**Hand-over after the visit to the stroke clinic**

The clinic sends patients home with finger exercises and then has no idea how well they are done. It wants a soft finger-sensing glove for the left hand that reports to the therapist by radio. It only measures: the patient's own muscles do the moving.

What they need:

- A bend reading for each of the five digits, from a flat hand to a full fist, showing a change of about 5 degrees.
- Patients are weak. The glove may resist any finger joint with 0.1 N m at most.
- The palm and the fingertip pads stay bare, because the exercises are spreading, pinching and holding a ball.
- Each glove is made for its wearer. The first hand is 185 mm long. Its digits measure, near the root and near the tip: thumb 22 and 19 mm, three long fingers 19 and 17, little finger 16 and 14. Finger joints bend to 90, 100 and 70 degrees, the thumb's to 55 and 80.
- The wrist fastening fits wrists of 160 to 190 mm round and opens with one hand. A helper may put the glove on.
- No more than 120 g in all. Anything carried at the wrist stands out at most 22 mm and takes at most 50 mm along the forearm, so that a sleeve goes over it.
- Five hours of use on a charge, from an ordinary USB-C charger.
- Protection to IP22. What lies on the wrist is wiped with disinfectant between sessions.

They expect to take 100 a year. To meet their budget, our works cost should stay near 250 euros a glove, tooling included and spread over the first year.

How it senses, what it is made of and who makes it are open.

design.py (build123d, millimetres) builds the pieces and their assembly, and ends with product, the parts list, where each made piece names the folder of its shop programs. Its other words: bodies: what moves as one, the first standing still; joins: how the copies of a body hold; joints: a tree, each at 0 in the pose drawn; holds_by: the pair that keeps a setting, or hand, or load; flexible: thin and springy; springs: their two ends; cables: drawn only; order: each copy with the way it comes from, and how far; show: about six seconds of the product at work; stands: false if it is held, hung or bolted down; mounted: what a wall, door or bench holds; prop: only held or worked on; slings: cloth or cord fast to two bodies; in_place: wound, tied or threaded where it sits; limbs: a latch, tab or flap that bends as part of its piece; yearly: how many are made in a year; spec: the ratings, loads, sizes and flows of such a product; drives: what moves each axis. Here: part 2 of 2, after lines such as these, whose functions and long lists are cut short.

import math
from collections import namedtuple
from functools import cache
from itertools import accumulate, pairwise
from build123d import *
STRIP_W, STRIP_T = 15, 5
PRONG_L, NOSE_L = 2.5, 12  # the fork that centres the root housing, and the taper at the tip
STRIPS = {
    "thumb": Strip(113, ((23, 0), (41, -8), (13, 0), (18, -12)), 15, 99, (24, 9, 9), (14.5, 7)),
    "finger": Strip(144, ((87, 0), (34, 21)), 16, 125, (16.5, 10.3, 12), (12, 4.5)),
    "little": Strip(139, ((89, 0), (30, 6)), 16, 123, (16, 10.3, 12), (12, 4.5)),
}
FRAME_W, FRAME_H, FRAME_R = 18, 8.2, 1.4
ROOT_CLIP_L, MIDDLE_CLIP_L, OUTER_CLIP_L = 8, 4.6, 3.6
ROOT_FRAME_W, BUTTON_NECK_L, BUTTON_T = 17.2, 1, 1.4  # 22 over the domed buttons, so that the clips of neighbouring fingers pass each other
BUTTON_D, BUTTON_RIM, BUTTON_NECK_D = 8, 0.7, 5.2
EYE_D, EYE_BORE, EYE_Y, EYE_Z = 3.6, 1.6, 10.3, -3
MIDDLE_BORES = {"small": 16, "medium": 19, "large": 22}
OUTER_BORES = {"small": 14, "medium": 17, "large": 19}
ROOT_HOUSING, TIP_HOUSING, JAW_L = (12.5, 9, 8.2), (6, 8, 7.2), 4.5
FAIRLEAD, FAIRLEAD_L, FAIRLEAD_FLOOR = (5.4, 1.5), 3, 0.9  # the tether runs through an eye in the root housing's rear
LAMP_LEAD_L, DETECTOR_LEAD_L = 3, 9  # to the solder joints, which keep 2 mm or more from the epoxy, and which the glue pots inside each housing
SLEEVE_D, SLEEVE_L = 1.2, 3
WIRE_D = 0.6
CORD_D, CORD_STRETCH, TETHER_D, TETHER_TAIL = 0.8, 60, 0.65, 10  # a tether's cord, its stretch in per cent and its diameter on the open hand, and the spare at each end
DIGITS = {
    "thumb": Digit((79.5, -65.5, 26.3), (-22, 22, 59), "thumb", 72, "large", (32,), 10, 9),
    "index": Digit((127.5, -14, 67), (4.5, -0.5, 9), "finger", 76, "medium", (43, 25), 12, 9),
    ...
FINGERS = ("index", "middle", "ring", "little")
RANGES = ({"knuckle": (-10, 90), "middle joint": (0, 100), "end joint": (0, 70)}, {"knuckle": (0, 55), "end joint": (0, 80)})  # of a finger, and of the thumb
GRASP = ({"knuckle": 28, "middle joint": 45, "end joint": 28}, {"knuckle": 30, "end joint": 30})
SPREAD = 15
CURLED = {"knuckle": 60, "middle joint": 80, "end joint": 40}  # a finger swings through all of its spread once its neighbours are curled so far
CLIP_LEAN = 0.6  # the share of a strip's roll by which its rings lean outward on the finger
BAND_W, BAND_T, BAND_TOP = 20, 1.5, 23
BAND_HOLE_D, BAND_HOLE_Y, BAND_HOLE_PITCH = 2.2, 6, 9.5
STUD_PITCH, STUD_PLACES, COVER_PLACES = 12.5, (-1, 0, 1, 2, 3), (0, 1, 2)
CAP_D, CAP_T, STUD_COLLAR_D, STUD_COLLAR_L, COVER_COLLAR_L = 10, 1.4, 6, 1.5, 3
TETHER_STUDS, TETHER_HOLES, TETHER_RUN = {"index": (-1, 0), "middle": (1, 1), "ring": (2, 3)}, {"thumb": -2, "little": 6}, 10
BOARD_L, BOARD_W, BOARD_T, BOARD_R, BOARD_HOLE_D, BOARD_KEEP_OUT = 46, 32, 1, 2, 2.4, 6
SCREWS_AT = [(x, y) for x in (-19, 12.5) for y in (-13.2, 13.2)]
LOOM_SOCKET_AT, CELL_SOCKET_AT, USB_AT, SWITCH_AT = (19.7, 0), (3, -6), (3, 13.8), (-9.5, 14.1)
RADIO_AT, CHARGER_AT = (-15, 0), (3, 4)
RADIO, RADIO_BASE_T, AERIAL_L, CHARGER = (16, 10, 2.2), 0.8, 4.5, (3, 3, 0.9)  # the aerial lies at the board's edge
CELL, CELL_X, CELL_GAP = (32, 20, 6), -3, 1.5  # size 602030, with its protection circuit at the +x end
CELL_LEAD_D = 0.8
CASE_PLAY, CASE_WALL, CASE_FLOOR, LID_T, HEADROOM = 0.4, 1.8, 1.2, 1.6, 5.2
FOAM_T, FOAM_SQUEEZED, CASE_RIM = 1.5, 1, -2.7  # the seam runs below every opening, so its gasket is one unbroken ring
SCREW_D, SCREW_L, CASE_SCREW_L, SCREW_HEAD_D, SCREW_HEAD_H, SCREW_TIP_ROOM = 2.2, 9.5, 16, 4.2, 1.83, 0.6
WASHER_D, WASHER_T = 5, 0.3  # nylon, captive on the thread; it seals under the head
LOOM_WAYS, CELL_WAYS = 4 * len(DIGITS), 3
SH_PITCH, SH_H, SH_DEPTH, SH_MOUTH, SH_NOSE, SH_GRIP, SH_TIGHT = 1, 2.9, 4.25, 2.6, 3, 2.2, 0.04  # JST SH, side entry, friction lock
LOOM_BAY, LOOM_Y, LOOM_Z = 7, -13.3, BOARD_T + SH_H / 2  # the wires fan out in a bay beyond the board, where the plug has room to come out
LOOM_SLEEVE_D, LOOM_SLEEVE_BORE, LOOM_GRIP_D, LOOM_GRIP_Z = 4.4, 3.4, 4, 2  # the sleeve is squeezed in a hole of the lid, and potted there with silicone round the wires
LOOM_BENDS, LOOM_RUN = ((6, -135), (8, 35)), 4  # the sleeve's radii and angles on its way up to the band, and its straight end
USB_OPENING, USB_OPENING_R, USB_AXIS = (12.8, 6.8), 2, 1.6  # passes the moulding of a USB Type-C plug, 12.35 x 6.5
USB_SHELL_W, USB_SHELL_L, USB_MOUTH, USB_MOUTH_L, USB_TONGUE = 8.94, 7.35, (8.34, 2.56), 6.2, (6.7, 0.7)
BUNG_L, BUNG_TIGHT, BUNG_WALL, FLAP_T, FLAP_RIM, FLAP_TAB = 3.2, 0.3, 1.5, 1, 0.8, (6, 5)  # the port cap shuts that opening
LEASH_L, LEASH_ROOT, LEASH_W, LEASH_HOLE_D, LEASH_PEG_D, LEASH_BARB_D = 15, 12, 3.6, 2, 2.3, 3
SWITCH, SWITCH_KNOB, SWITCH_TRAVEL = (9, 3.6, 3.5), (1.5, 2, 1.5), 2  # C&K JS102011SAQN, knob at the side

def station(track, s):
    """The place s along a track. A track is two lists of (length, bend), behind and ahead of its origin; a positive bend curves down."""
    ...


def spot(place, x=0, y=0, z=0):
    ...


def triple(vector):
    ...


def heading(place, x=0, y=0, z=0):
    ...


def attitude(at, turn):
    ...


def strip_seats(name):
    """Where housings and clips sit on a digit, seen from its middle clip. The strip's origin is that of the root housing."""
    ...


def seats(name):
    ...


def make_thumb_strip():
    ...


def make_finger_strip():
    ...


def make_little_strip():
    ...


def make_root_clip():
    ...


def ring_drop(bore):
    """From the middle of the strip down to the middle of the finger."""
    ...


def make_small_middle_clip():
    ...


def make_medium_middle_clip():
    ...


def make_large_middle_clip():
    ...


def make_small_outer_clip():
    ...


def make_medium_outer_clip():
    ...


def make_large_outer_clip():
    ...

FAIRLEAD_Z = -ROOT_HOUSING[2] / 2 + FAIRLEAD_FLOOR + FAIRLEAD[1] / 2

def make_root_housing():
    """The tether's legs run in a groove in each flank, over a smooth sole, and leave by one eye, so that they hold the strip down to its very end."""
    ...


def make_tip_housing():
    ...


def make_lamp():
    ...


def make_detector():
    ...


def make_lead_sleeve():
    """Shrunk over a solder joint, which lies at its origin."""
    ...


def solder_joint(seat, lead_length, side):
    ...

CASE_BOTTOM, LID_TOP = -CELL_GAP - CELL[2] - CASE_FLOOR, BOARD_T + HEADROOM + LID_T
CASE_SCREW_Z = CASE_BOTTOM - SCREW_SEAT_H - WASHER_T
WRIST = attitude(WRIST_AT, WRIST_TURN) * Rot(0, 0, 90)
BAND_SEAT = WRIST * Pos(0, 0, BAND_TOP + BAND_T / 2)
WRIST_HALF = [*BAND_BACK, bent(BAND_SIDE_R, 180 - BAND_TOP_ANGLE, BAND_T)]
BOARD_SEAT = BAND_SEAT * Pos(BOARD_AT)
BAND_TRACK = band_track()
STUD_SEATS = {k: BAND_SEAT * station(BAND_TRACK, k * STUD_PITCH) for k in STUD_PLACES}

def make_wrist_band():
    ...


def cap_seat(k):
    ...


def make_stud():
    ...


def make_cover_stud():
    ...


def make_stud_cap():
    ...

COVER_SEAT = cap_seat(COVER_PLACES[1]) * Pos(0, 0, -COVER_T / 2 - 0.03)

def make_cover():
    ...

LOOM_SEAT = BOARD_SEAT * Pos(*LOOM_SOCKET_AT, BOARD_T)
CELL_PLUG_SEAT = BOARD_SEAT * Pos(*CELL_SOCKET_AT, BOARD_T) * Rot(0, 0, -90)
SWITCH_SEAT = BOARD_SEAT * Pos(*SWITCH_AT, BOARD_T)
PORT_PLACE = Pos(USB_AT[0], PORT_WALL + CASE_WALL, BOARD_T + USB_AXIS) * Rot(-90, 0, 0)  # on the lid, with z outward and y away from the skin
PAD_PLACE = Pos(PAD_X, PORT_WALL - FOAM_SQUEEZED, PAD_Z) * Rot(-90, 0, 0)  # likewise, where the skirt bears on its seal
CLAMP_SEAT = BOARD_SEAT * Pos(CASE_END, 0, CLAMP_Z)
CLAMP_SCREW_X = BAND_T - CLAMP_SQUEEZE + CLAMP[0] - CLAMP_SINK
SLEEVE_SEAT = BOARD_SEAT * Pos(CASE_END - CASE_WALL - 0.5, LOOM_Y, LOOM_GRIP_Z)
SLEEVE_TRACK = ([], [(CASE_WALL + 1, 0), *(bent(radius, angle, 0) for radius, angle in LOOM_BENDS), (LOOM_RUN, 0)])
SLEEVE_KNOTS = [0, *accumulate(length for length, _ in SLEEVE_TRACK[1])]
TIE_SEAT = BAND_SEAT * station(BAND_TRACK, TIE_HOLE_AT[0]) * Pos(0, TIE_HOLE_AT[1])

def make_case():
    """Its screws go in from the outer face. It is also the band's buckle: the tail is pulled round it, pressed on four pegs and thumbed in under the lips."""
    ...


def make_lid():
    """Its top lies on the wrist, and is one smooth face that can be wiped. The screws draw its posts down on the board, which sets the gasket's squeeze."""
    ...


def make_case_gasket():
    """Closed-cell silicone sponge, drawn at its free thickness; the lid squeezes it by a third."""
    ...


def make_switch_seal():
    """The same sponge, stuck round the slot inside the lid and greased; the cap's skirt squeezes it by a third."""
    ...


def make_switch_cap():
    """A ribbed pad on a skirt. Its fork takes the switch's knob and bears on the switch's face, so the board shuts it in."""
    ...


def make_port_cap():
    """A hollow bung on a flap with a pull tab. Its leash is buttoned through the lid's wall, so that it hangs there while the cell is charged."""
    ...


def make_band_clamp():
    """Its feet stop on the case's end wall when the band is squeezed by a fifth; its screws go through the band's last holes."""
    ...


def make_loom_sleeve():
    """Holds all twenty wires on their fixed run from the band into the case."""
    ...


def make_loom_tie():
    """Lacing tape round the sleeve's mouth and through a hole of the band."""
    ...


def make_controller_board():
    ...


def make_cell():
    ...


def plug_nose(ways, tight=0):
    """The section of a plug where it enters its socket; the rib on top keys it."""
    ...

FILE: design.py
def make_socket(ways):
    with BuildPart() as socket:
        with Locations((SH_MOUTH, 0)):
            Box(SH_DEPTH, (ways + 2) * SH_PITCH, SH_H, align=(Align.MAX, Align.CENTER, Align.MIN))
        extrude(plug_nose(ways), amount=SH_NOSE, dir=(-1, 0, 0), mode=Mode.SUBTRACT)
    return socket.part


def make_plug(ways):
    with BuildPart() as plug:
        with Locations((SH_MOUTH, 0, SH_H / 2 + 0.1)):
            Box(SH_GRIP, (ways + 1) * SH_PITCH, SH_H - 0.3, align=(Align.MIN, Align.CENTER, Align.CENTER))
        extrude(plug_nose(ways, SH_TIGHT), amount=SH_NOSE, dir=(-1, 0, 0))
    return plug.part


def slider(length, play):
    """The switch's carriage and knob, grown by a play."""
    with BuildPart() as carriage:
        with Locations((0, 0, SWITCH[2] / 2)):
            Box(SWITCH[0] / 2 + length, SWITCH[1] - 1 + play, SWITCH[2] - 1 + play)
            Box(SWITCH_KNOB[0] + length, SWITCH[1] / 2 + SWITCH_KNOB[1], SWITCH_KNOB[2] + play, align=(Align.CENTER, Align.MIN, Align.CENTER))
    return carriage.part


def make_usb_socket():
    """Its mouth faces the elbow and stands a little over the board's edge."""
    mouth = Plane.XZ.offset(-USB_SHELL_L / 2)
    with BuildPart() as socket:
        with BuildSketch(mouth):
            with Locations((0, USB_AXIS)):
                SlotOverall(USB_SHELL_W, 2 * USB_AXIS)
        extrude(amount=USB_SHELL_L)
        with BuildSketch(mouth):
            with Locations((0, USB_AXIS)):
                SlotOverall(*USB_MOUTH)
                Rectangle(*USB_TONGUE, mode=Mode.SUBTRACT)
        extrude(amount=USB_MOUTH_L, mode=Mode.SUBTRACT)
    return socket.part


def make_charger():
    with BuildPart() as charger:
        Box(*CHARGER, align=(Align.CENTER, Align.CENTER, Align.MIN))
    return charger.part


def make_radio_module():
    """A small board with a shielding can, which leaves the aerial's end free."""
    length, width, height = RADIO
    with BuildPart() as module:
        Box(length, width, RADIO_BASE_T, align=(Align.CENTER, Align.CENTER, Align.MIN))
        with Locations((length / 2, 0, 0)):
            Box(length - AERIAL_L, width, height, align=(Align.MAX, Align.CENTER, Align.MIN))
    return module.part


def make_switch():
    with BuildPart() as switch:
        Box(*SWITCH, align=(Align.CENTER, Align.CENTER, Align.MIN))
        add(slider(SWITCH_TRAVEL, 0.1), mode=Mode.SUBTRACT)
    return switch.part


def make_switch_slider():
    return slider(0, 0)


def make_screw(length):
    with BuildPart() as screw:
        Cylinder(SCREW_HEAD_D / 2, SCREW_HEAD_H, align=(Align.CENTER, Align.CENTER, Align.MIN))
        fillet(screw.edges().sort_by(Axis.Z)[-1], SCREW_HEAD_H / 2)
        Cylinder(SCREW_D / 2, length, align=(Align.CENTER, Align.CENTER, Align.MAX))
        chamfer(screw.edges().sort_by(Axis.Z)[0], 0.4 * SCREW_D)
        with Locations(*(Pos(0, 0, SCREW_HEAD_H) * Rot(0, 0, angle) for angle in (0, 90))):
            Box(SCREW_D, SCREW_D / 4, SCREW_HEAD_H, mode=Mode.SUBTRACT)
    return screw.part


def make_sealing_washer():
    with BuildPart() as washer:
        with BuildSketch():
            Circle(WASHER_D / 2)
            Circle(SCREW_D / 2, mode=Mode.SUBTRACT)
        extrude(amount=WASHER_T)
    return washer.part


# The wearer's hand. Its palm runs through rows of (along, slant, [(across, height), ...]), each from the little finger's side over the back.
SNUG = 0.15
PALM = attitude((-3.5, -11, 0), (12, 0, 0))
PALM_ROWS = [
    (23, 0, [(28, 49), (21, 58), (5, 66), (-12, 64), (-25, 54), (-31, 42), (-29, 29), (-13, 29), (8, 33), (23, 39)]),
    (41, 0, [(33, 43), (23, 50), (4, 57), (-15, 55), (-32, 47), (-45, 33), (-41, 19), (-19, 24), (6, 31), (27, 34)]),
    (60, 0, [(41, 43), (27, 51), (4, 57), (-19, 56), (-40, 46), (-56, 26), (-46, 17), (-23, 29), (6, 34), (33, 33)]),
    (77, 0, [(50, 43), (31, 53), (4, 61), (-21, 59), (-39, 48), (-53, 28), (-45, 24), (-21, 36), (7, 38), (39, 34)]),
    (90, 0, [(54, 44), (33, 55), (4, 64), (-22, 61), (-34, 54), (-39, 43), (-33, 39), (-18, 41), (8, 43), (42, 36)]),
    (103, 0.1, [(53, 45), (34, 55), (5, 65), (-22, 61), (-33, 57), (-37, 51), (-32, 44), (-17, 45), (9, 48), (42, 38)]),
    (117, 0.25, [(46, 46), (34, 53), (8, 61), (-14, 60), (-24, 58), (-28, 54), (-24, 50), (-13, 53), (9, 54), (37, 46)]),
]
WRIST_ROWS = [(42, 1.35), (25, 1.12), (11, 0.98), (-9, 0.98)]  # along the forearm, and the width there as a share of the band's
WRIST_POINTS = (35, 19, 3, -13, -29, -45, -61, -77, 71, 52)  # round the wrist from its top
FOREARM_CUT = Plane((-29.5, 10, 69), z_dir=(-0.97, -0.07, 0.22))


def segments(name):
    """A digit's moving bodies, from the hand outward."""
    return [f"{name} {part}" for part in (("first phalanx", "last phalanx") if name == "thumb" else ("knuckle", "first phalanx", "second phalanx", "last phalanx"))]


@cache
def skeleton(name):
    """Joint centres and the fingertip in the middle clip's frame, each with the digit's radius there."""
    d = DIGITS[name]
    near, far = MIDDLE_BORES[d.ring], OUTER_BORES[d.ring]
    last = strip_seats(name).outer_clip * Pos(0, 0, -ring_drop(far))
    second = Vector(d.ahead, 0, -ring_drop(near))
    joints = [(second - Vector(d.bones[0], 0, 0), near / 2 + 0.5), (second, near / 2 + SNUG)]
    if name in FINGERS:
        offset = spot(last.inverse(), *second)
        joints.append((spot(last, offset.X + math.sqrt(d.bones[1] ** 2 - offset.Z ** 2)), far / 2 + 3 * SNUG))
    return [*joints, (spot(last, d.nail - far / 2), far / 2 + SNUG)]


def bone(name, k, socket=True):
    """A tapered phalanx with a round head, and a hollow base that turns on the head before it."""
    (a, base), (b, head) = skeleton(name)[k:k + 2]
    length = (b - a).length
    rim = (base * math.sin(math.radians(18)), base * math.cos(math.radians(18)))
    with BuildPart() as flesh:
        with BuildSketch(Plane(a, x_dir=b - a, z_dir=(0, 1, 0))):
            with BuildLine():
                RadiusArc((base if socket else -base, 0), rim, -base if socket else base)
                Line(rim, (length, head))
                RadiusArc((length, head), (length + head, 0), head)
                Line((length + head, 0), (base if socket else -base, 0))
            make_face()
        revolve(axis=Axis(a, b - a))
    return flesh.part


def make_phalanx(name, k):
    """The clips' floors press a flat into it, and their rings squeeze it."""
    seat = strip_seats(name)
    with BuildPart() as flesh:
        add(bone(name, k, socket=k > 0 or name in FINGERS))
        for place, length in ((seat.middle_clip, MIDDLE_CLIP_L), (seat.outer_clip, OUTER_CLIP_L)):
            with Locations(place):
                Box(length, FRAME_W, FRAME_H, mode=Mode.SUBTRACT)
    return flesh.part


def make_knuckle(name):
    centre, radius = skeleton(name)[0]
    with BuildPart() as knuckle:
        with Locations(centre):
            Sphere(radius)
    return knuckle.part


def smooth(points, closed):
    """The control points of a smooth curve through the given ones, four to a span."""
    ends = ([points[-1]], [points[0], points[1]]) if closed else ([2 * points[0] - points[1]], [2 * points[-1] - points[-2]])
    p = ends[0] + list(points) + ends[1]
    return [[b, b + (c - a) / 5.5, c - (d - b) / 5.5, c] for a, b, c, d in zip(p, p[1:], p[2:], p[3:])]


def skin(rows):
    """A smooth solid through closed rows of points."""
    rings = [smooth(row, closed=True) for row in rows]
    faces = [Face(Wire([Edge.make_bezier(*span) for span in ring])) for ring in (rings[0], rings[-1])]
    for lane in zip(*rings):
        faces += [Face.make_bezier_surface(list(patch)) for patch in zip(*(smooth(line, closed=False) for line in zip(*lane)))]
    return Solid(Shell(faces))


def make_palm():
    girth = [spot(WRIST.inverse() * BAND_SEAT * station((WRIST_HALF, WRIST_HALF), s), z=-BAND_T / 2) for s in WRIST_POINTS]
    rows = [[spot(WRIST, p.X * share, y, p.Z * (share if p.Z > 0 else min(share, 0.96))) for p in girth] for y, share in WRIST_ROWS]
    rows += [[spot(PALM, along - slant * across, across, height) for across, height in row] for along, slant, row in PALM_ROWS]
    with BuildPart() as palm:
        add(skin(rows))
        split(bisect_by=FOREARM_CUT, keep=Keep.BOTTOM)
        for name in DIGITS:
            with Locations(seats(name).middle_clip):
                add(bone(name, 0, socket=False), mode=Mode.SUBTRACT)
    return palm.part


# Wires lie loose over the back of the hand. Each way runs from a digit's middle eyelet, or from its detector, to the sleeve on the far side of the wrist.
# Its loops hold all the slack that a fist draws on a hand up to 25 mm longer: 65 mm in a finger's lamp wire, and 25 more than the root's ride in a detector's
LAMP_WAYS = {
    "thumb": ([(65, -63, 21.5), (45, -55.5, 32), (32, -48, 37), (22, -45.5, 41), (19, -52.5, 47), (22.5, -53, 53.5), (28.5, -49.5, 61.5), (35, -33.5, 56.5), (36.5, -26, 57.5), (31, -22, 61.5), (22.5, -19, 64.5), (17.5, -10.5, 69), (13, 1.5, 71), (6.5, 14, 66)],
              [(76, -60.5, 38), (72, -66, 36), (68, -68.5, 27.5), (62, -64, 22.5), (45, -56.5, 30.5), (31, -48.5, 35.5), (20.5, -45, 41), (16, -52.5, 46), (21.5, -53, 55), (26, -49.5, 63.5), (24, -35, 62.5), (17, -23, 68), (15, -10, 71.5), (10, 5, 70.5), (6.5, 14.5, 67.5)]),
    "index": ([(119, -25, 65), (115, -21.5, 71), (113, -11.5, 73), (108.5, -6, 70), (98.5, -7.5, 66), (69, -7, 61), (52, -7, 58), (47, -19, 56.5), (38, -29, 53.5), (29.5, -21, 59), (33, -8, 61.5), (26.5, 0, 64), (15.5, 5, 66.5), (6.5, 14, 66.5)],
              [(114.5, -4, 65.5), (98.5, -6.5, 64.5), (68.5, -5.5, 62), (48.5, -4.5, 58.5), (33, -5.5, 60.5), (24, -10, 66), (17, -17.5, 69), (20, -24.5, 63.5), (28.5, -15.5, 61.5), (30.5, -4, 61), (22.5, 8, 61), (9, 14, 64)]),
    "middle": ([(120, 2.5, 71.5), (110, -4.5, 71.5), (107, -13.5, 72), (110, -22.5, 70), (108.5, -26, 66), (103, -27, 61.5), (80, -25, 58.5), (52.5, -27.5, 55), (36, -26.5, 56.5), (20, -19, 66.5), (19.5, -3.5, 67), (16.5, 6.5, 64.5), (7.5, 14, 65.5)],
               [(115, 25, 72.5), (102.5, 16, 78.5), (89.5, 7.5, 76.5), (75, 4, 75.5), (68, 10.5, 75), (64, 24.5, 68.5), (68.5, 39, 62), (61.5, 38, 52.5), (47.5, 30, 52.5), (30, 22, 54), (17, 16.5, 58.5), (9, 16, 66)]),
    "ring": ([(107, 27, 66.5), (96.5, 22, 67), (87.5, 21, 67), (72, 18.5, 68.5), (63.5, 24, 70.5), (67, 38.5, 61.5), (60.5, 37, 53), (50, 26.5, 53.5), (44, 13, 56), (39, 3, 58.5), (31.5, 2.5, 60), (25.5, 9, 58.5), (17, 14.5, 58), (8.5, 15.5, 65)],
             [(97.5, 45.5, 60), (77.5, 39, 58), (58, 31, 53.5), (50, 17, 55.5), (46.5, 2, 59), (44, -13, 59.5), (37, -20, 59.5), (31.5, -12, 63.5), (27.5, 0, 61.5), (19.5, 7, 64), (7.5, 15, 66.5)]),
    "little": ([(86.5, 50.5, 59), (62, 40, 54), (42, 29, 53), (26.5, 22, 55), (21, 11, 64), (27, 3, 62.5), (34, 8, 57.5), (30.5, 19, 54.5), (18, 19, 61), (9, 16.5, 65)],
               [(81.5, 64.5, 47), (58, 48, 48.5), (38, 33, 50), (22.5, 24.5, 56.5), (14.5, 12.5, 63.5), (19, 0, 68), (27.5, 4.5, 63.5), (23, 16, 61.5), (16, 19.5, 65), (8, 18, 66)]),
}
DETECTOR_WAYS = {
    "thumb": [(-0.5, -43.5, 64.5), (-6, -43, 67.5), (-11.5, -35.5, 74), (-12, -26, 80.5), (-8, -17, 82), (-1.5, -12.5, 80.5), (9, -12, 79), (22, -14, 80), (33, -12, 81),
              (36, -4, 81), (29, 2, 79), (19, 4, 75.5), (11, 8, 74), (5, 13, 69)],
    "index": [(30.5, -21, 67), (23.5, -14.5, 68.5), (26.5, -7.5, 67.5), (33, -9.5, 68), (33, -17, 70.5), (25, -18, 72.5), (22.5, -11, 72.5), (27, -6, 74), (34, -10, 74.5), (29.5, -20.5, 73.5),
              (20, -26, 71.5), (10, -26, 74), (1, -25, 77), (-7, -24, 79.5), (-14, -16, 82), (-19.5, -6, 82), (-20, 4, 78.5), (-14, 10, 75.5), (-7, 12, 75), (1, 14.5, 73)],
    "middle": [(25, -4, 72), (17, -10.5, 75.5), (18, -19, 75), (26, -20.5, 76), (31, -13, 76), (25, -7, 76.5), (18.5, -11.5, 77.5), (20.5, -19, 77.5), (29, -20, 78), (34, -12, 78),
               (29, -2.5, 77), (20, 5.5, 73), (8.5, 14.5, 69.5)],
    "ring": [(16, 13, 65), (13, 8, 72.5), (18.5, 0, 75), (26, 2, 74.5), (27, 10, 71), (20, 13, 70), (15.5, 7, 75.5), (19, -1, 78.5), (28, 1, 78), (31, 10, 73.5),
             (24, 17, 69), (14, 15.5, 69), (6.5, 14.5, 67.5)],
    "little": [(0.5, 29, 61), (1.5, 26.5, 67), (9, 24.5, 67), (18, 22.5, 66), (21, 16, 67.5), (15, 12.5, 71), (9.5, 17, 71), (12.5, 23, 70), (20, 22, 70), (23.5, 15, 72),
               (16, 9.5, 74), (6.5, 13.5, 70)],
}
LOOM_ORDER = ("little", "ring", "thumb", "middle", "index")  # lamps on ways 1 to 10 of the plug, detectors on 11 to 20
WIRE_PITCH = WIRE_D + 0.05
LOOM_LAY = ((1, 0), (6, WIRE_PITCH), (13, 2 * WIRE_PITCH))  # in the sleeve: how many wires lie on each radius
LOOM_GATHER = (9, 0, -3.5)  # where they meet over the sleeve's mouth, outside the ring finger's tether


def tether_anchors(name):
    """Where the two legs meet the cuff, the one on the thumb's side first."""
    if name in TETHER_STUDS:
        return [STUD_SEATS[k] * Pos(0, 0, (BAND_T + STUD_COLLAR_L) / 2) for k in TETHER_STUDS[name]]
    hole = TETHER_HOLES[name] * BAND_HOLE_PITCH
    return [BAND_SEAT * station(BAND_TRACK, s) * Pos(0, y) for s, y in ((hole - BAND_HOLE_D, (BAND_W + TETHER_D) / 2), (hole, BAND_HOLE_Y))]


def make_tether(name):
    """A clear silicone cord from the cleat of one button, through the housing's eye, round its anchors and back to the other cleat.

    Drawn as stretched on the open hand. It pulls a strip's root back with 0.55 N, and 1.2 N in a fist, and stays taut with the wrist bent back 45 degrees"""
    seat, rear = seats(name), -ROOT_HOUSING[0]
    neck_r, collar_r, off_band = ((size + TETHER_D) / 2 for size in (BUTTON_NECK_D, STUD_COLLAR_D, BAND_T))
    anchors, out, wraps = tether_anchors(name), BUTTON_NECK_L / 2 + BUTTON_RIM, []
    under_band = (spot(anchors[0], z=-off_band) + spot(anchors[1], z=-off_band)) / 2
    with BuildPart() as cord:
        with BuildLine():
            for side, anchor in zip((-1, 1), anchors):
                neck = seat.root_clip * Pos(0, side * (ROOT_FRAME_W + BUTTON_NECK_L) / 2)
                wrap = ThreePointArc([spot(neck * Rot(0, angle, 0), z=-neck_r) for angle in (-230, -115, 0)])
                cleat = Spline(spot(neck, -BUTTON_D / 2 - out, side * out), wrap @ 0, tangents=(spot(neck, 1) - neck.position, wrap % 0))
                tail = Line(spot(neck, -BUTTON_D / 2 - TETHER_TAIL, side * out), cleat @ 0)
                leg = [wrap @ 1, spot(neck, -ROOT_CLIP_L / 2, z=-neck_r), spot(seat.root_housing, -PRONG_L, side * ROOT_HOUSING[1] / 2, -(STRIP_T + TETHER_D) / 2),
                       *(spot(seat.root_housing, x, side * (FAIRLEAD[0] / 2 - TETHER_D), FAIRLEAD_Z) for x in (rear + FAIRLEAD_L + 0.3, rear - 0.6))]
                eye = spot(anchor.inverse(), *leg[-1])
                toward = math.degrees(math.atan2(eye.Y, eye.X))
                aimed = anchor * Rot(0, 0, toward)
                if name in TETHER_STUDS:
                    FilletPolyline(*leg, spot(aimed, TETHER_RUN, side * collar_r), spot(aimed, 0, side * collar_r), radius=2 * TETHER_D)
                    first, last = toward + side * 90, side * 180 - 90
                    wraps.append(ThreePointArc([spot(anchor * Rot(0, 0, angle), collar_r) for angle in (first, (first + last) / 2, last)]))
                else:
                    FilletPolyline(*leg, spot(anchor, z=off_band + TETHER_D / 2), spot(anchor, z=-off_band), under_band, radius=TETHER_D)
            if len(set(TETHER_STUDS.get(name, ()))) > 1:
                Spline(wraps[0] @ 1, wraps[1] @ 1, tangents=(wraps[0] % 1, -(wraps[1] % 1)))
        with BuildSketch(Plane(tail @ 0, z_dir=tail % 0)):
            Circle(TETHER_D / 2)
        sweep()
    return cord.part


def cable(points, diameter=WIRE_D, finish="black rubber"):
    """A wire through (body, point) or (body, point, direction)."""
    places = [Vector(p[1]) for p in points]
    ways = [(c - b).normalized() + (b - a).normalized() for a, b, c in zip(places[:1] + places, places, places[1:] + places[-1:]) if a != b and b != c]
    return {"d": diameter, "finish": finish,
            "through": [[p[0], triple(place), triple(Vector(p[2] if len(p) > 2 else way).normalized())] for p, place, way in zip(points, places, [None, *ways, None])]}


def to_plug(way):
    """Down the far side of the wrist in a bundle, through the sleeve, and along the case's bay to one way of the plug"""
    lanes = [Vector(0, radius, 0).rotate(Axis.X, 360 * k / count) for count, radius in LOOM_LAY for k in range(count)]
    lane = sorted(lanes, key=lambda p: (round(p.Y, 1), p.Z))[way - 1]
    through = [SLEEVE_SEAT * station(SLEEVE_TRACK, s) for a, b in pairwise(SLEEVE_KNOTS) for s in (a, (a + b) / 2)[:1 + (b - a > LOOM_RUN)]]
    mouth = SLEEVE_SEAT * station(SLEEVE_TRACK, SLEEVE_KNOTS[-1])
    y, bend = (way - (LOOM_WAYS + 1) / 2) * SH_PITCH, 4.5 * WIRE_D
    points = [("hand", spot(place, *lane), heading(place, -1)) for place in (mouth * Pos(*LOOM_GATHER), mouth, *through[::-1])]
    first, last = LOOM_Y + lane.Y + bend, y - bend
    for along in (first, last) if last - first > WIRE_D else ((first + last) / 2,):
        points.append(("hand", spot(LOOM_SEAT, SH_MOUTH + SH_GRIP + bend + lane.Y / 6, along, SH_H / 3 + lane.Z), heading(LOOM_SEAT, y=1)))
    return points + [("hand", spot(LOOM_SEAT, SH_MOUTH + SH_GRIP, y, SH_H / 2), heading(LOOM_SEAT, -1))]


def lamp_start(name, side):
    """From the lamp's lead round the tip housing and back through both eyelets on one side of the digit."""
    seat, first, last = seats(name), f"{name} first phalanx", segments(name)[-1]
    joint = solder_joint(seat.tip_housing, LAMP_LEAD_L, -side)
    points = [(last, joint.position, heading(joint, -1)), (last, spot(joint, -SLEEVE_L / 2 - 0.3), heading(joint, -1)),
              (last, spot(joint, -4.8, -side * 3.3, -0.3), heading(joint, y=-side)), (last, spot(joint, -1.8, -side * 6.8, -0.8), heading(joint, 1, -side * 0.2))]
    for body, clip, length in ((last, seat.outer_clip, OUTER_CLIP_L), (first, seat.middle_clip, MIDDLE_CLIP_L)):
        points += [(body, spot(clip, x - length / 2, side * EYE_Y, EYE_Z), heading(clip, -1)) for x in (MIDDLE_CLIP_L + 0.5, -0.5)]
    return points


def lamp_wire(name, side):
    way = 2 * LOOM_ORDER.index(name) + (3 + side) // 2
    return cable(lamp_start(name, side) + [("hand", p) for p in LAMP_WAYS[name][side > 0]] + to_plug(way))


def detector_wire(name, side):
    """The two wires of a detector lie side by side."""
    way = LOOM_WAYS // 2 + 2 * LOOM_ORDER.index(name) + (3 + side) // 2
    joint = solder_joint(seats(name).root_housing, DETECTOR_LEAD_L, side)
    tail = to_plug(way)
    centre = [spot(joint, -SLEEVE_L / 2), *map(Vector, DETECTOR_WAYS[name]), tail[0][1]]
    loose = [b + (c - a).cross(Vector(0, 0, side)).normalized() * WIRE_PITCH / 2 for a, b, c in zip(centre, centre[1:], centre[2:])]
    return cable([(f"{name} root", p, heading(joint, -1)) for p in (joint.position, centre[0])] + [("hand", p) for p in loose] + tail)


def cell_lead(way, colour):
    """Out of the cell's protection circuit, back over the cell, up through the board's notch and into the plug."""
    lane, bend, over = (way - 2) * SH_PITCH, 3 * CELL_LEAD_D + 0.1, -CELL_GAP / 2
    x, end, notch = CELL_SOCKET_AT[0] + lane, CELL_X + CELL[0] / 2, -BOARD_W / 2 + CELL_LEAD_D / 2
    through = [((end, -lane, over - 2 * bend), (1, 0, 0)), ((end + bend, -lane, over - bend), (0, 0, 1)), ((end, -lane, over), (-1, 0, 0)),
               ((x, -CELL[1] / 2 + bend, over), (0, -1, 0)), ((x, notch + bend, LOOM_Z - 2 * bend), (0, -1, -0.3)), ((x, notch, LOOM_Z - bend), (0, 0, 1)),
               ((x, notch + bend, LOOM_Z), (0, 1, 0)), ((x, CELL_SOCKET_AT[1] - SH_MOUTH - SH_GRIP, LOOM_Z), (0, 1, 0))]
    return cable([("hand", spot(BOARD_SEAT, *p), heading(BOARD_SEAT, *way_on)) for p, way_on in through], CELL_LEAD_D, f"{colour} rubber")


if __name__ == "__main__":
    thumb, index, middle, ring, little = digits = [seats(name) for name in DIGITS]
    finger_strip, root_clip, root_housing, tip_housing = make_finger_strip(), make_root_clip(), make_root_housing(), make_tip_housing()
    plain_stud, cover_stud, cap = make_stud(), make_cover_stud(), make_stud_cap()
    lamp, detector, sleeve = make_lamp(), make_detector(), make_lead_sleeve()
    screw, case_screw, washer = make_screw(SCREW_L), make_screw(CASE_SCREW_L), make_sealing_washer()
    assembly = Compound(children=[
        thumb.root_housing * make_thumb_strip(),  # Thumb strip-1
        *[d.root_housing * finger_strip for d in (index, middle, ring)],  # Finger strip
        little.root_housing * make_little_strip(),  # Little strip-1
        *[d.root_clip * root_clip for d in digits],  # Root clip
        thumb.middle_clip * make_large_middle_clip(),  # Large middle clip-1

        *[d.middle_clip * make_medium_middle_clip() for d in (index, middle, ring)],  # Medium middle clip
        little.middle_clip * make_small_middle_clip(),  # Small middle clip-1
        thumb.outer_clip * make_large_outer_clip(),  # Large outer clip-1
        *[d.outer_clip * make_medium_outer_clip() for d in (index, middle, ring)],  # Medium outer clip
        little.outer_clip * make_small_outer_clip(),  # Small outer clip-1
        *[d.root_housing * root_housing for d in digits],  # Root housing
        *[d.tip_housing * tip_housing for d in digits],  # Tip housing
        *[d.root_housing * detector for d in digits],  # Detector
        *[d.tip_housing * lamp for d in digits],  # Lamp
        *[solder_joint(d.root_housing, DETECTOR_LEAD_L, side) * sleeve for d in digits for side in (-1, 1)],  # Lead sleeve
        *[solder_joint(d.tip_housing, LAMP_LEAD_L, side) * sleeve for d in digits for side in (-1, 1)],  # Lead sleeve
        BAND_SEAT * make_wrist_band(),  # Wrist band-1
        *[STUD_SEATS[k] * plain_stud for k in STUD_PLACES if k not in COVER_PLACES],  # Stud
        *[STUD_SEATS[k] * cover_stud for k in COVER_PLACES],  # Cover stud
        *[cap_seat(k) * cap for k in STUD_PLACES],  # Stud cap
        COVER_SEAT * make_cover(),  # Cover-1
        make_tether("thumb"),  # Thumb tether-1
        make_tether("index"),  # Index tether-1
        make_tether("middle"),  # Middle tether-1
        make_tether("ring"),  # Ring tether-1
        make_tether("little"),  # Little tether-1
        BOARD_SEAT * make_case(),  # Case-1
        BOARD_SEAT * make_lid(),  # Lid-1
        BOARD_SEAT * Pos(0, 0, CASE_RIM) * make_case_gasket(),  # Case gasket-1
        BOARD_SEAT * PORT_PLACE * make_port_cap(),  # Port cap-1
        BOARD_SEAT * PAD_PLACE * Pos(0, 0, FOAM_SQUEEZED - FOAM_T) * make_switch_seal(),  # Switch seal-1
        BOARD_SEAT * PAD_PLACE * Pos(SWITCH_TRAVEL / 2, 0, 0) * make_switch_cap(),  # Switch cap-1
        CLAMP_SEAT * make_band_clamp(),  # Band clamp-1
        SLEEVE_SEAT * make_loom_sleeve(),  # Loom sleeve-1
        TIE_SEAT * make_loom_tie(),  # Loom tie-1
        BOARD_SEAT * make_controller_board(),  # Controller board-1
        BOARD_SEAT * Pos(CELL_X, 0, CASE_BOTTOM + CASE_FLOOR) * make_cell(),  # Cell-1
        CELL_PLUG_SEAT * make_socket(CELL_WAYS),  # Cell socket-1
        CELL_PLUG_SEAT * make_plug(CELL_WAYS),  # Cell plug-1
        LOOM_SEAT * make_socket(LOOM_WAYS),  # Loom socket-1
        LOOM_SEAT * make_plug(LOOM_WAYS),  # Loom plug-1
        BOARD_SEAT * Pos(*USB_AT, BOARD_T) * make_usb_socket(),  # USB socket-1
        BOARD_SEAT * Pos(*CHARGER_AT, BOARD_T) * make_charger(),  # Charger-1
        BOARD_SEAT * Pos(*RADIO_AT, BOARD_T) * make_radio_module(),  # Radio module-1
        SWITCH_SEAT * make_switch(),  # Switch-1
        SWITCH_SEAT * Pos(SWITCH_TRAVEL / 2, 0, 0) * make_switch_slider(),  # Switch slider-1
        *[BOARD_SEAT * Pos(x, y, CASE_SCREW_Z) * washer for x, y in SCREWS_AT],  # Sealing washer
        *[BOARD_SEAT * Pos(x, y, CASE_SCREW_Z) * Rot(180, 0, 0) * case_screw for x, y in SCREWS_AT],  # Case screw
        *[CLAMP_SEAT * Pos(CLAMP_SCREW_X, side * BAND_HOLE_Y) * Rot(0, 90, 0) * screw for side in (-1, 1)],  # Screw
        make_palm(),  # Wearer palm-1
        thumb.middle_clip * make_phalanx("thumb", 0),  # Wearer thumb first phalanx-1
        thumb.middle_clip * make_phalanx("thumb", 1),  # Wearer thumb last phalanx-1
        index.middle_clip * make_knuckle("index"),  # Wearer index knuckle-1
        index.middle_clip * make_phalanx("index", 0),  # Wearer index first phalanx-1
        index.middle_clip * make_phalanx("index", 1),  # Wearer index second phalanx-1
        index.middle_clip * make_phalanx("index", 2),  # Wearer index last phalanx-1
        middle.middle_clip * make_knuckle("middle"),  # Wearer middle knuckle-1
        middle.middle_clip * make_phalanx("middle", 0),  # Wearer middle first phalanx-1
        middle.middle_clip * make_phalanx("middle", 1),  # Wearer middle second phalanx-1
        middle.middle_clip * make_phalanx("middle", 2),  # Wearer middle last phalanx-1
        ring.middle_clip * make_knuckle("ring"),  # Wearer ring knuckle-1
        ring.middle_clip * make_phalanx("ring", 0),  # Wearer ring first phalanx-1
        ring.middle_clip * make_phalanx("ring", 1),  # Wearer ring second phalanx-1
        ring.middle_clip * make_phalanx("ring", 2),  # Wearer ring last phalanx-1
        little.middle_clip * make_knuckle("little"),  # Wearer little knuckle-1
        little.middle_clip * make_phalanx("little", 0),  # Wearer little first phalanx-1
        little.middle_clip * make_phalanx("little", 1),  # Wearer little second phalanx-1
        little.middle_clip * make_phalanx("little", 2),  # Wearer little last phalanx-1
    ])


def copies(name):
    """The copies that make up one digit's sensor."""
    n, (kind, size) = list(DIGITS).index(name) + 1, (DIGITS[name].strip, DIGITS[name].ring)
    so_far = list(DIGITS.values())[:n]
    nth = sum(d.ring == size for d in so_far)
    covered = [k in COVER_PLACES for k in STUD_PLACES[:n]]
    return {
        "strip": f"{kind.title()} strip-{sum(d.strip == kind for d in so_far)}", "root clip": f"Root clip-{n}", "tether": f"{name.title()} tether-1",
        "stud": f"{'Cover stud' if covered[-1] else 'Stud'}-{covered.count(covered[-1])}", "cap": f"Stud cap-{n}",
        "middle clip": f"{size.title()} middle clip-{nth}", "outer clip": f"{size.title()} outer clip-{nth}",
        "root housing": f"Root housing-{n}", "detector": f"Detector-{n}", "detector sleeves": [f"Lead sleeve-{2 * n - k}" for k in (1, 0)],
        "tip housing": f"Tip housing-{n}", "lamp": f"Lamp-{n}", "lamp sleeves": [f"Lead sleeve-{2 * (n + len(DIGITS)) - k}" for k in (1, 0)],
    }


def digit_bodies(name):
    c = copies(name)
    bodies = {body: [f"Wearer {body}-1"] for body in segments(name)}
    bodies[f"{name} first phalanx"] += [c["middle clip"], c["strip"]]
    bodies[f"{name} root"] = [c["tether"], c["root clip"], c["root housing"], c["detector"], *c["detector sleeves"]]
    bodies[f"{name} last phalanx"] += [c["outer clip"], c["tip housing"], c["lamp"], *c["lamp sleeves"]]
    return bodies


def drawn_forward(name, angles):
    """How far a strip's root rides toward the knuckle when the digit's joints bend by these angles."""
    size = DIGITS[name].ring
    return round(sum(math.radians(angle) * ring_drop((OUTER_BORES if joint == "end joint" else MIDDLE_BORES)[size]) for joint, angle in angles.items()))


def flexed(name, angles):
    """A digit's joint values, with its root where those angles draw it."""
    return {f"{name} {joint}": angle for joint, angle in angles.items()} | {f"{name} root": drawn_forward(name, angles)}


def digit_joints(name):
    """The glove's axes are the wearer's joints, and the ride of the strip's root. Ranges are anatomical, less the angle at which each joint stands."""
    seat, centres = seats(name).middle_clip, [centre for centre, _ in skeleton(name)]
    slopes = [0] + [math.degrees(math.atan2(a.Z - b.Z, b.X - a.X)) for a, b in pairwise(centres)]
    upright = seat * Rot(-CLIP_LEAN * DIGITS[name].turn[2] * (name in FINGERS), 0, 0)
    axes = [(joint, centre, heading(upright, y=1), [min(0, round(low - after + before)), round(high - after + before)])
            for (joint, (low, high)), centre, (before, after) in zip(RANGES[name == "thumb"].items(), centres, pairwise(slopes))]
    if name in FINGERS:
        axes.insert(0, ("spread", centres[0], heading(upright, z=1), [-SPREAD, SPREAD]))
    joints = [{"name": f"{name} {joint}", "type": "hinge", "on": on, "moves": moves, "at": triple(spot(seat, *centre)), "axis": axis, "range": limits, "holds_by": "hand"}
              for (joint, centre, axis, limits), (on, moves) in zip(axes, pairwise(["hand", *segments(name)]))]
    if name in FINGERS:
        neighbours = [other for other in FINGERS if abs(FINGERS.index(other) - FINGERS.index(name)) == 1]
        joints[0]["after"] = {joint: value for other in neighbours for joint, value in flexed(other, CURLED).items()}
    root = seats(name).root_clip
    ride = drawn_forward(name, {joint: limits[1] for joint, _, _, limits in axes if joint != "spread"})
    return joints + [{"name": f"{name} root", "type": "slide", "on": "hand", "moves": f"{name} root", "at": triple(root.position), "axis": heading(root, 1),
                      "range": [0, ride], "holds_by": "load"}]


def digit_joins(name):
    c = copies(name)
    joins = [[c["strip"], c[clip], "press"] for clip in ("root clip", "outer clip")]
    joins += [[c["tether"], c["root clip"], "tie"], [c["stud"], "Wrist band-1", "snap"], [c["cap"], c["stud"], "glue"]]
    joins += [[c["root housing"], c["strip"], "glue"]]  # primed, with clear one-part silicone; the tip housing pulls off, to change rings
    for housing_name, part in (("root housing", "detector"), ("tip housing", "lamp")):
        joins += [[c[housing_name], c["strip"], "snap"], [c[part], c[housing_name], "glue"]]
        joins += [[sleeve, c[part], "crimp"] for sleeve in c[f"{part} sleeves"]]  # shrunk on by heat
    return joins


def sensor_steps(name):
    c, seat = copies(name), seats(name)
    steps = [{"put": [c["strip"]]},
             {"put": [c["middle clip"]], "along": c["strip"]},
             {"put": [c["root clip"]], "from": heading(seat.root_clip, -1), "travel": 30},
             {"put": [c["outer clip"]], "from": heading(seat.outer_clip, 1), "travel": 32}]
    for housing_name, part, place in (("root housing", "detector", seat.root_housing), ("tip housing", "lamp", seat.tip_housing)):
        steps += [{"group": f"{name} {part} leads", "steps": [{"put": [c[part]]}, {"put": c[f"{part} sleeves"], "from": heading(place, -1), "travel": 5}]},
                  {"group": f"{name} {part}", "steps": [{"put": [c[housing_name]]}, {"put": [f"@{name} {part} leads"], "from": heading(place, 1), "travel": 22}]},
                  {"put": [f"@{name} {part}"], "from": heading(place, -1), "travel": 12}]
    return steps


def pose(closed=(), spread=0):
    """The hand with some digits closed as on a ball and the others straight."""
    angles = {f"{name} spread": spread * (2 * k - 3) / 3 for k, name in enumerate(FINGERS)}
    return angles | {joint: value * (name in closed) for name in DIGITS for joint, value in flexed(name, GRASP[name == "thumb"]).items()}


def printed(name, material="PETG", finish="black plastic"):
    return {"folder": name.lower().replace(" ", "_"), "material": material, "finish": finish}


WEARER = ["Wearer palm", *(f"Wearer {body}" for name in DIGITS for body in segments(name))]
UP, DOWN = heading(WRIST, z=1), heading(WRIST, z=-1)

product = {
    "name": "Soft optical finger-sensing rehabilitation glove",
    "yearly": 100,
    "pieces": {
        **{f"{kind.title()} strip": {"folder": f"{kind}_strip", "material": "silicone", "finish": "clear"} for kind in STRIPS},
        **{f"{size.title()} {place} clip": printed(f"{size} {place} clip") for size in MIDDLE_BORES for place in ("middle", "outer")},
        **{name: printed(name) for name in ("Root clip", "Root housing", "Tip housing")},
        **{name: printed(name, "PA12") for name in ("Case", "Lid", "Band clamp", "Switch cap")},
        "Case gasket": {"folder": "case_gasket", "material": "foam", "finish": "black rubber"},
        "Switch seal": {"folder": "switch_seal", "material": "foam", "finish": "black rubber"},
        "Port cap": {"folder": "port_cap", "material": "silicone", "finish": "black rubber"},
        **{name: printed(name, "resin", "#0aa5f5 plastic") for name in ("Stud", "Cover stud", "Stud cap")},
        "Wrist band": {"folder": "wrist_band", "material": "silicone", "finish": "#0c93dc rubber"},
        "Cover": {"folder": "cover", "material": "PET", "finish": "clear #00a0ff", "flexible": True},
        "Controller board": {"folder": "controller_board", "material": "FR4", "finish": "green plastic"},
        **{f"{name.title()} tether": {"bought": f"clear platinum-cured silicone cord {CORD_D} mm, 40 Shore A, 700% at break, fitted {CORD_STRETCH}% stretched",
                                      "material": "silicone", "finish": "clear"} for name in DIGITS},
        "Loom sleeve": {"bought": f"silicone sleeving, bore {LOOM_SLEEVE_BORE}, wall 0.5", "material": "silicone", "finish": "black rubber"},
        "Loom tie": {"bought": "braided nylon lacing tape 1.5 x 0.3", "material": "fabric", "finish": "black plastic"},
        "Lamp": {"bought": "T-1 (3 mm) infrared LED 850 nm, 20 mA 0.03 W, forward voltage 1.5 V", "material": "acrylic", "finish": "clear", "grams": 0.15},
        "Detector": {"bought": "T-1 (3 mm) NPN phototransistor 850 nm, 30 V", "material": "acrylic", "finish": "clear", "grams": 0.15},
        "Lead sleeve": {"bought": "heat-shrink tube 1.2 mm, 3 long", "material": "HDPE", "finish": "black plastic", "grams": 0.01},
        "Cell": {"bought": "lithium-polymer cell 602030, 3.7 V 300 mAh, with protection circuit and 10k NTC thermistor", "finish": "aluminium", "grams": 6.5},
        "Cell socket": {"bought": "JST SH socket SM03B-SRSS-TB, 1 A", "material": "PA6", "finish": "white plastic", "grams": 0.1},
        "Cell plug": {"bought": "JST SH plug SHR-03V-S, 1 A", "material": "PA6", "finish": "white plastic", "grams": 0.05},
        "Loom socket": {"bought": "JST SH socket SM20B-SRSS-TB, 1 A", "material": "PA6", "finish": "white plastic", "grams": 0.4},
        "Loom plug": {"bought": "JST SH plug SHR-20V-S, 1 A", "material": "PA6", "finish": "white plastic", "grams": 0.3},
        "USB socket": {"bought": "USB Type-C receptacle, 16 contacts, top mount, 5 V 3 A", "material": "PA6", "finish": "steel", "grams": 0.6},
        "Charger": {"bought": "lithium-polymer charger Microchip MCP73833, DFN-10, with thermistor input", "material": "PA6", "finish": "black plastic", "grams": 0.03},
        "Radio module": {"bought": "Bluetooth module Raytac MDBT42Q (nRF52832), 3.3 V", "material": "FR4", "finish": "steel", "grams": 0.6},
        "Switch": {"bought": "slide switch C&K JS102011SAQN, 6 V 0.3 A", "material": "PA6", "finish": "steel", "grams": 0.3},
        "Switch slider": {"bought": "slide switch C&K JS102011SAQN, 6 V 0.3 A", "material": "PA6", "finish": "black plastic", "grams": 0.05},
        "Screw": {"bought": f"TAPPING {SCREW_D}x{SCREW_L}"},
        "Case screw": {"bought": f"TAPPING {SCREW_D}x{CASE_SCREW_L}"},
        "Sealing washer": {"bought": "NYLON M2"},
        **{name: {"bought": "the wearer's left hand, not supplied", "prop": True, "material": "silicone", "finish": "#bd8763 plastic"} for name in WEARER},
    },
    "bodies": {"hand": ["Wearer palm-1"], "switch slider": ["Switch slider-1", "Switch cap-1"],
               **{body: members for name in DIGITS for body, members in digit_bodies(name).items()}},
    "joins": [
        *(join for name in DIGITS for join in digit_joins(name)),
        ["Case-1", "Wrist band-1", "snap"], ["Loom tie-1", "Wrist band-1", "tie"], ["Loom tie-1", "Loom sleeve-1", "tie"],
        ["Loom sleeve-1", "Lid-1", "press"], ["Port cap-1", "Lid-1", "press"], ["Port cap-1", "Lid-1", "snap"], ["Switch seal-1", "Lid-1", "glue"],
        ["Cell-1", "Case-1", "glue"],  # by pull-tab tape, so that it can be changed
        *([f"{name}-1", "Controller board-1", "solder"] for name in ("Cell socket", "Loom socket", "USB socket", "Charger", "Radio module", "Switch")),
        *([f"{name} plug-1", f"{name} socket-1", "press"] for name in ("Cell", "Loom")),
    ],
    "joints": [
        *(joint for name in DIGITS for joint in digit_joints(name)),
        {"name": "power switch", "type": "slide", "on": "hand", "moves": "switch slider", "at": triple(SWITCH_SEAT.position), "axis": heading(SWITCH_SEAT, -1),
         "range": [0, SWITCH_TRAVEL], "holds_by": ["Switch-1", "Switch slider-1"]},
    ],
    # A strip is fast in its root and outer clips and slides through the middle one. As the digit closes it draws its root forward,
    # up to 52 mm, against the tether. It bends all along between those two ends, though it is listed with the middle clip
    "slings": [[copies(name)["strip"], f"{name} root", segments(name)[-1]] for name in DIGITS],
    # The port cap is pulled out by its tab and swings aside on its leash.
    "limbs": [{"name": "port cap", "of": "Port cap-1", "box": [[-LEASH_L, -LEASH_L, -2 * BUNG_L], [LEASH_ROOT, LEASH_L, 2 * BUNG_L]],
               "at": triple(spot(BOARD_SEAT * PORT_PLACE, LEASH_ROOT, 0, FLAP_T / 2)), "axis": heading(BOARD_SEAT * PORT_PLACE, y=1), "range": [0, 120]}],
    # Each tether pulls from between its two anchors.
    "springs": [{"copy": copies(name)["tether"], "from": ["hand", triple(sum((anchor.position for anchor in tether_anchors(name)), Vector()) / 2)],
                 "to": [f"{name} root", triple(seats(name).root_clip.position)]} for name in DIGITS],
    "drives": [],  # a passive sensor: the wearer moves every axis
    # VBUS, 5 V 0.2 A from the USB-C socket: feeds the charger, which gives the cell 150 mA and watches its thermistor.
    # VBAT, 3.7 V 300 mAh from the cell by three leads: through a 0.2 A resettable fuse and the slide switch to the regulator.
    # +3V3, 70 mA with all lamps lit, 25 mA in use: radio module, lamps and detectors.
    # Each lamp: 10 mA from +3V3 through its resistor, two wires and a low-side transistor; one is lit at a time.
    # Each detector: two wires, from +3V3 to its 1k load resistor and a 12-bit input of the module; about 1.5 V on a straight strip.
    "cables": [
        *(wire(name, side) for wire in (lamp_wire, detector_wire) for name in DIGITS for side in (-1, 1)),
        *(cell_lead(way + 1, colour) for way, colour in enumerate(("red", "black", "white"))),
    ],
    "order": [
        {"group": "board", "steps": [
            {"put": ["Controller board-1"]},
            {"put": ["Cell socket-1", "Loom socket-1"], "from": UP, "travel": 5},
            {"put": ["USB socket-1", "Charger-1", "Radio module-1"], "from": UP, "travel": 5},
            {"put": ["Switch-1", "Switch slider-1"], "from": UP, "travel": 5},
            {"put": ["Loom plug-1"], "from": heading(LOOM_SEAT, 1), "travel": 10},
            {"put": ["Cell plug-1"], "path": [heading(CELL_PLUG_SEAT, SH_NOSE + 0.5), heading(CELL_PLUG_SEAT, z=8)]}]},
        {"group": "tray", "steps": [
            {"put": ["Case-1"]},
            {"put": ["Cell-1"], "from": UP, "travel": 15},
            {"put": ["Case gasket-1"], "from": UP, "travel": 10}]},
        {"group": "controller", "steps": [
            {"put": ["Lid-1"]},
            {"put": ["Switch seal-1"], "path": [heading(BOARD_SEAT, y=-2), heading(BOARD_SEAT, z=-12)]},
            {"put": ["Switch cap-1"], "path": [heading(BOARD_SEAT, y=-8), heading(BOARD_SEAT, z=-12)]},
            {"put": ["Port cap-1"], "from": heading(BOARD_SEAT, y=1), "travel": 8},
            {"put": ["Loom sleeve-1"], "from": heading(BOARD_SEAT, 1), "travel": 15},
            {"put": ["@board"], "from": DOWN, "travel": 12},
            {"put": ["@tray"], "from": DOWN, "travel": 12},
            {"put": [f"Sealing washer-{k + 1}" for k in range(len(SCREWS_AT))], "from": DOWN, "travel": 8},
            {"put": [f"Case screw-{k + 1}" for k in range(len(SCREWS_AT))], "from": DOWN, "travel": 22}]},
        {"group": "cuff", "steps": [
            {"put": ["Wrist band-1"]},
            *({"put": [copies(name)["stud"]], "from": heading(seat, z=-1), "travel": 8} for name, seat in zip(DIGITS, STUD_SEATS.values())),
            {"put": ["Cover-1"], "from": heading(COVER_SEAT, z=1), "travel": 10},
            *({"put": [copies(name)["cap"]], "from": heading(cap_seat(k), z=1), "travel": 6} for name, k in zip(DIGITS, STUD_PLACES)),
            {"put": ["@controller"], "path": [heading(BOARD_SEAT, z=4), heading(BOARD_SEAT, y=-40)]},
            {"put": ["Band clamp-1"], "from": heading(CLAMP_SEAT, 1), "travel": 10},
            {"put": ["Screw-1", "Screw-2"], "from": heading(CLAMP_SEAT, 1), "travel": 15},
            {"put": ["Loom tie-1"], "in_place": "tied"}]},
        {"put": [f"{name}-1" for name in WEARER]},
        *(step for name in reversed(DIGITS) for step in ({"group": f"{name} sensor", "steps": sensor_steps(name)},
                                                         {"put": [f"@{name} sensor"], "from": heading(seats(name).middle_clip, 1), "travel": 170})),
        {"put": ["@cuff"], "from": heading(WRIST, y=1), "travel": 70},  # on an arm, the tail is unbuttoned and the band wrapped round the wrist
        *({"put": [copies(name)["tether"]], "in_place": "tied"} for name in DIGITS),
    ],
    "show": [{"move": pose(spread=8), "seconds": 0.8}, {"move": pose(), "seconds": 0.7}, {"move": pose(("thumb", "index")), "seconds": 1.5},
             {"move": pose(DIGITS), "seconds": 1.5}, {"move": pose(), "seconds": 1.5}],
    "spec": {"grams": 110, "volts": 3.7, "watts": 0.1, "run_hours": 5, "ip": 22},
    "stands": False,
    "mounted": ["Wearer palm-1"],
}
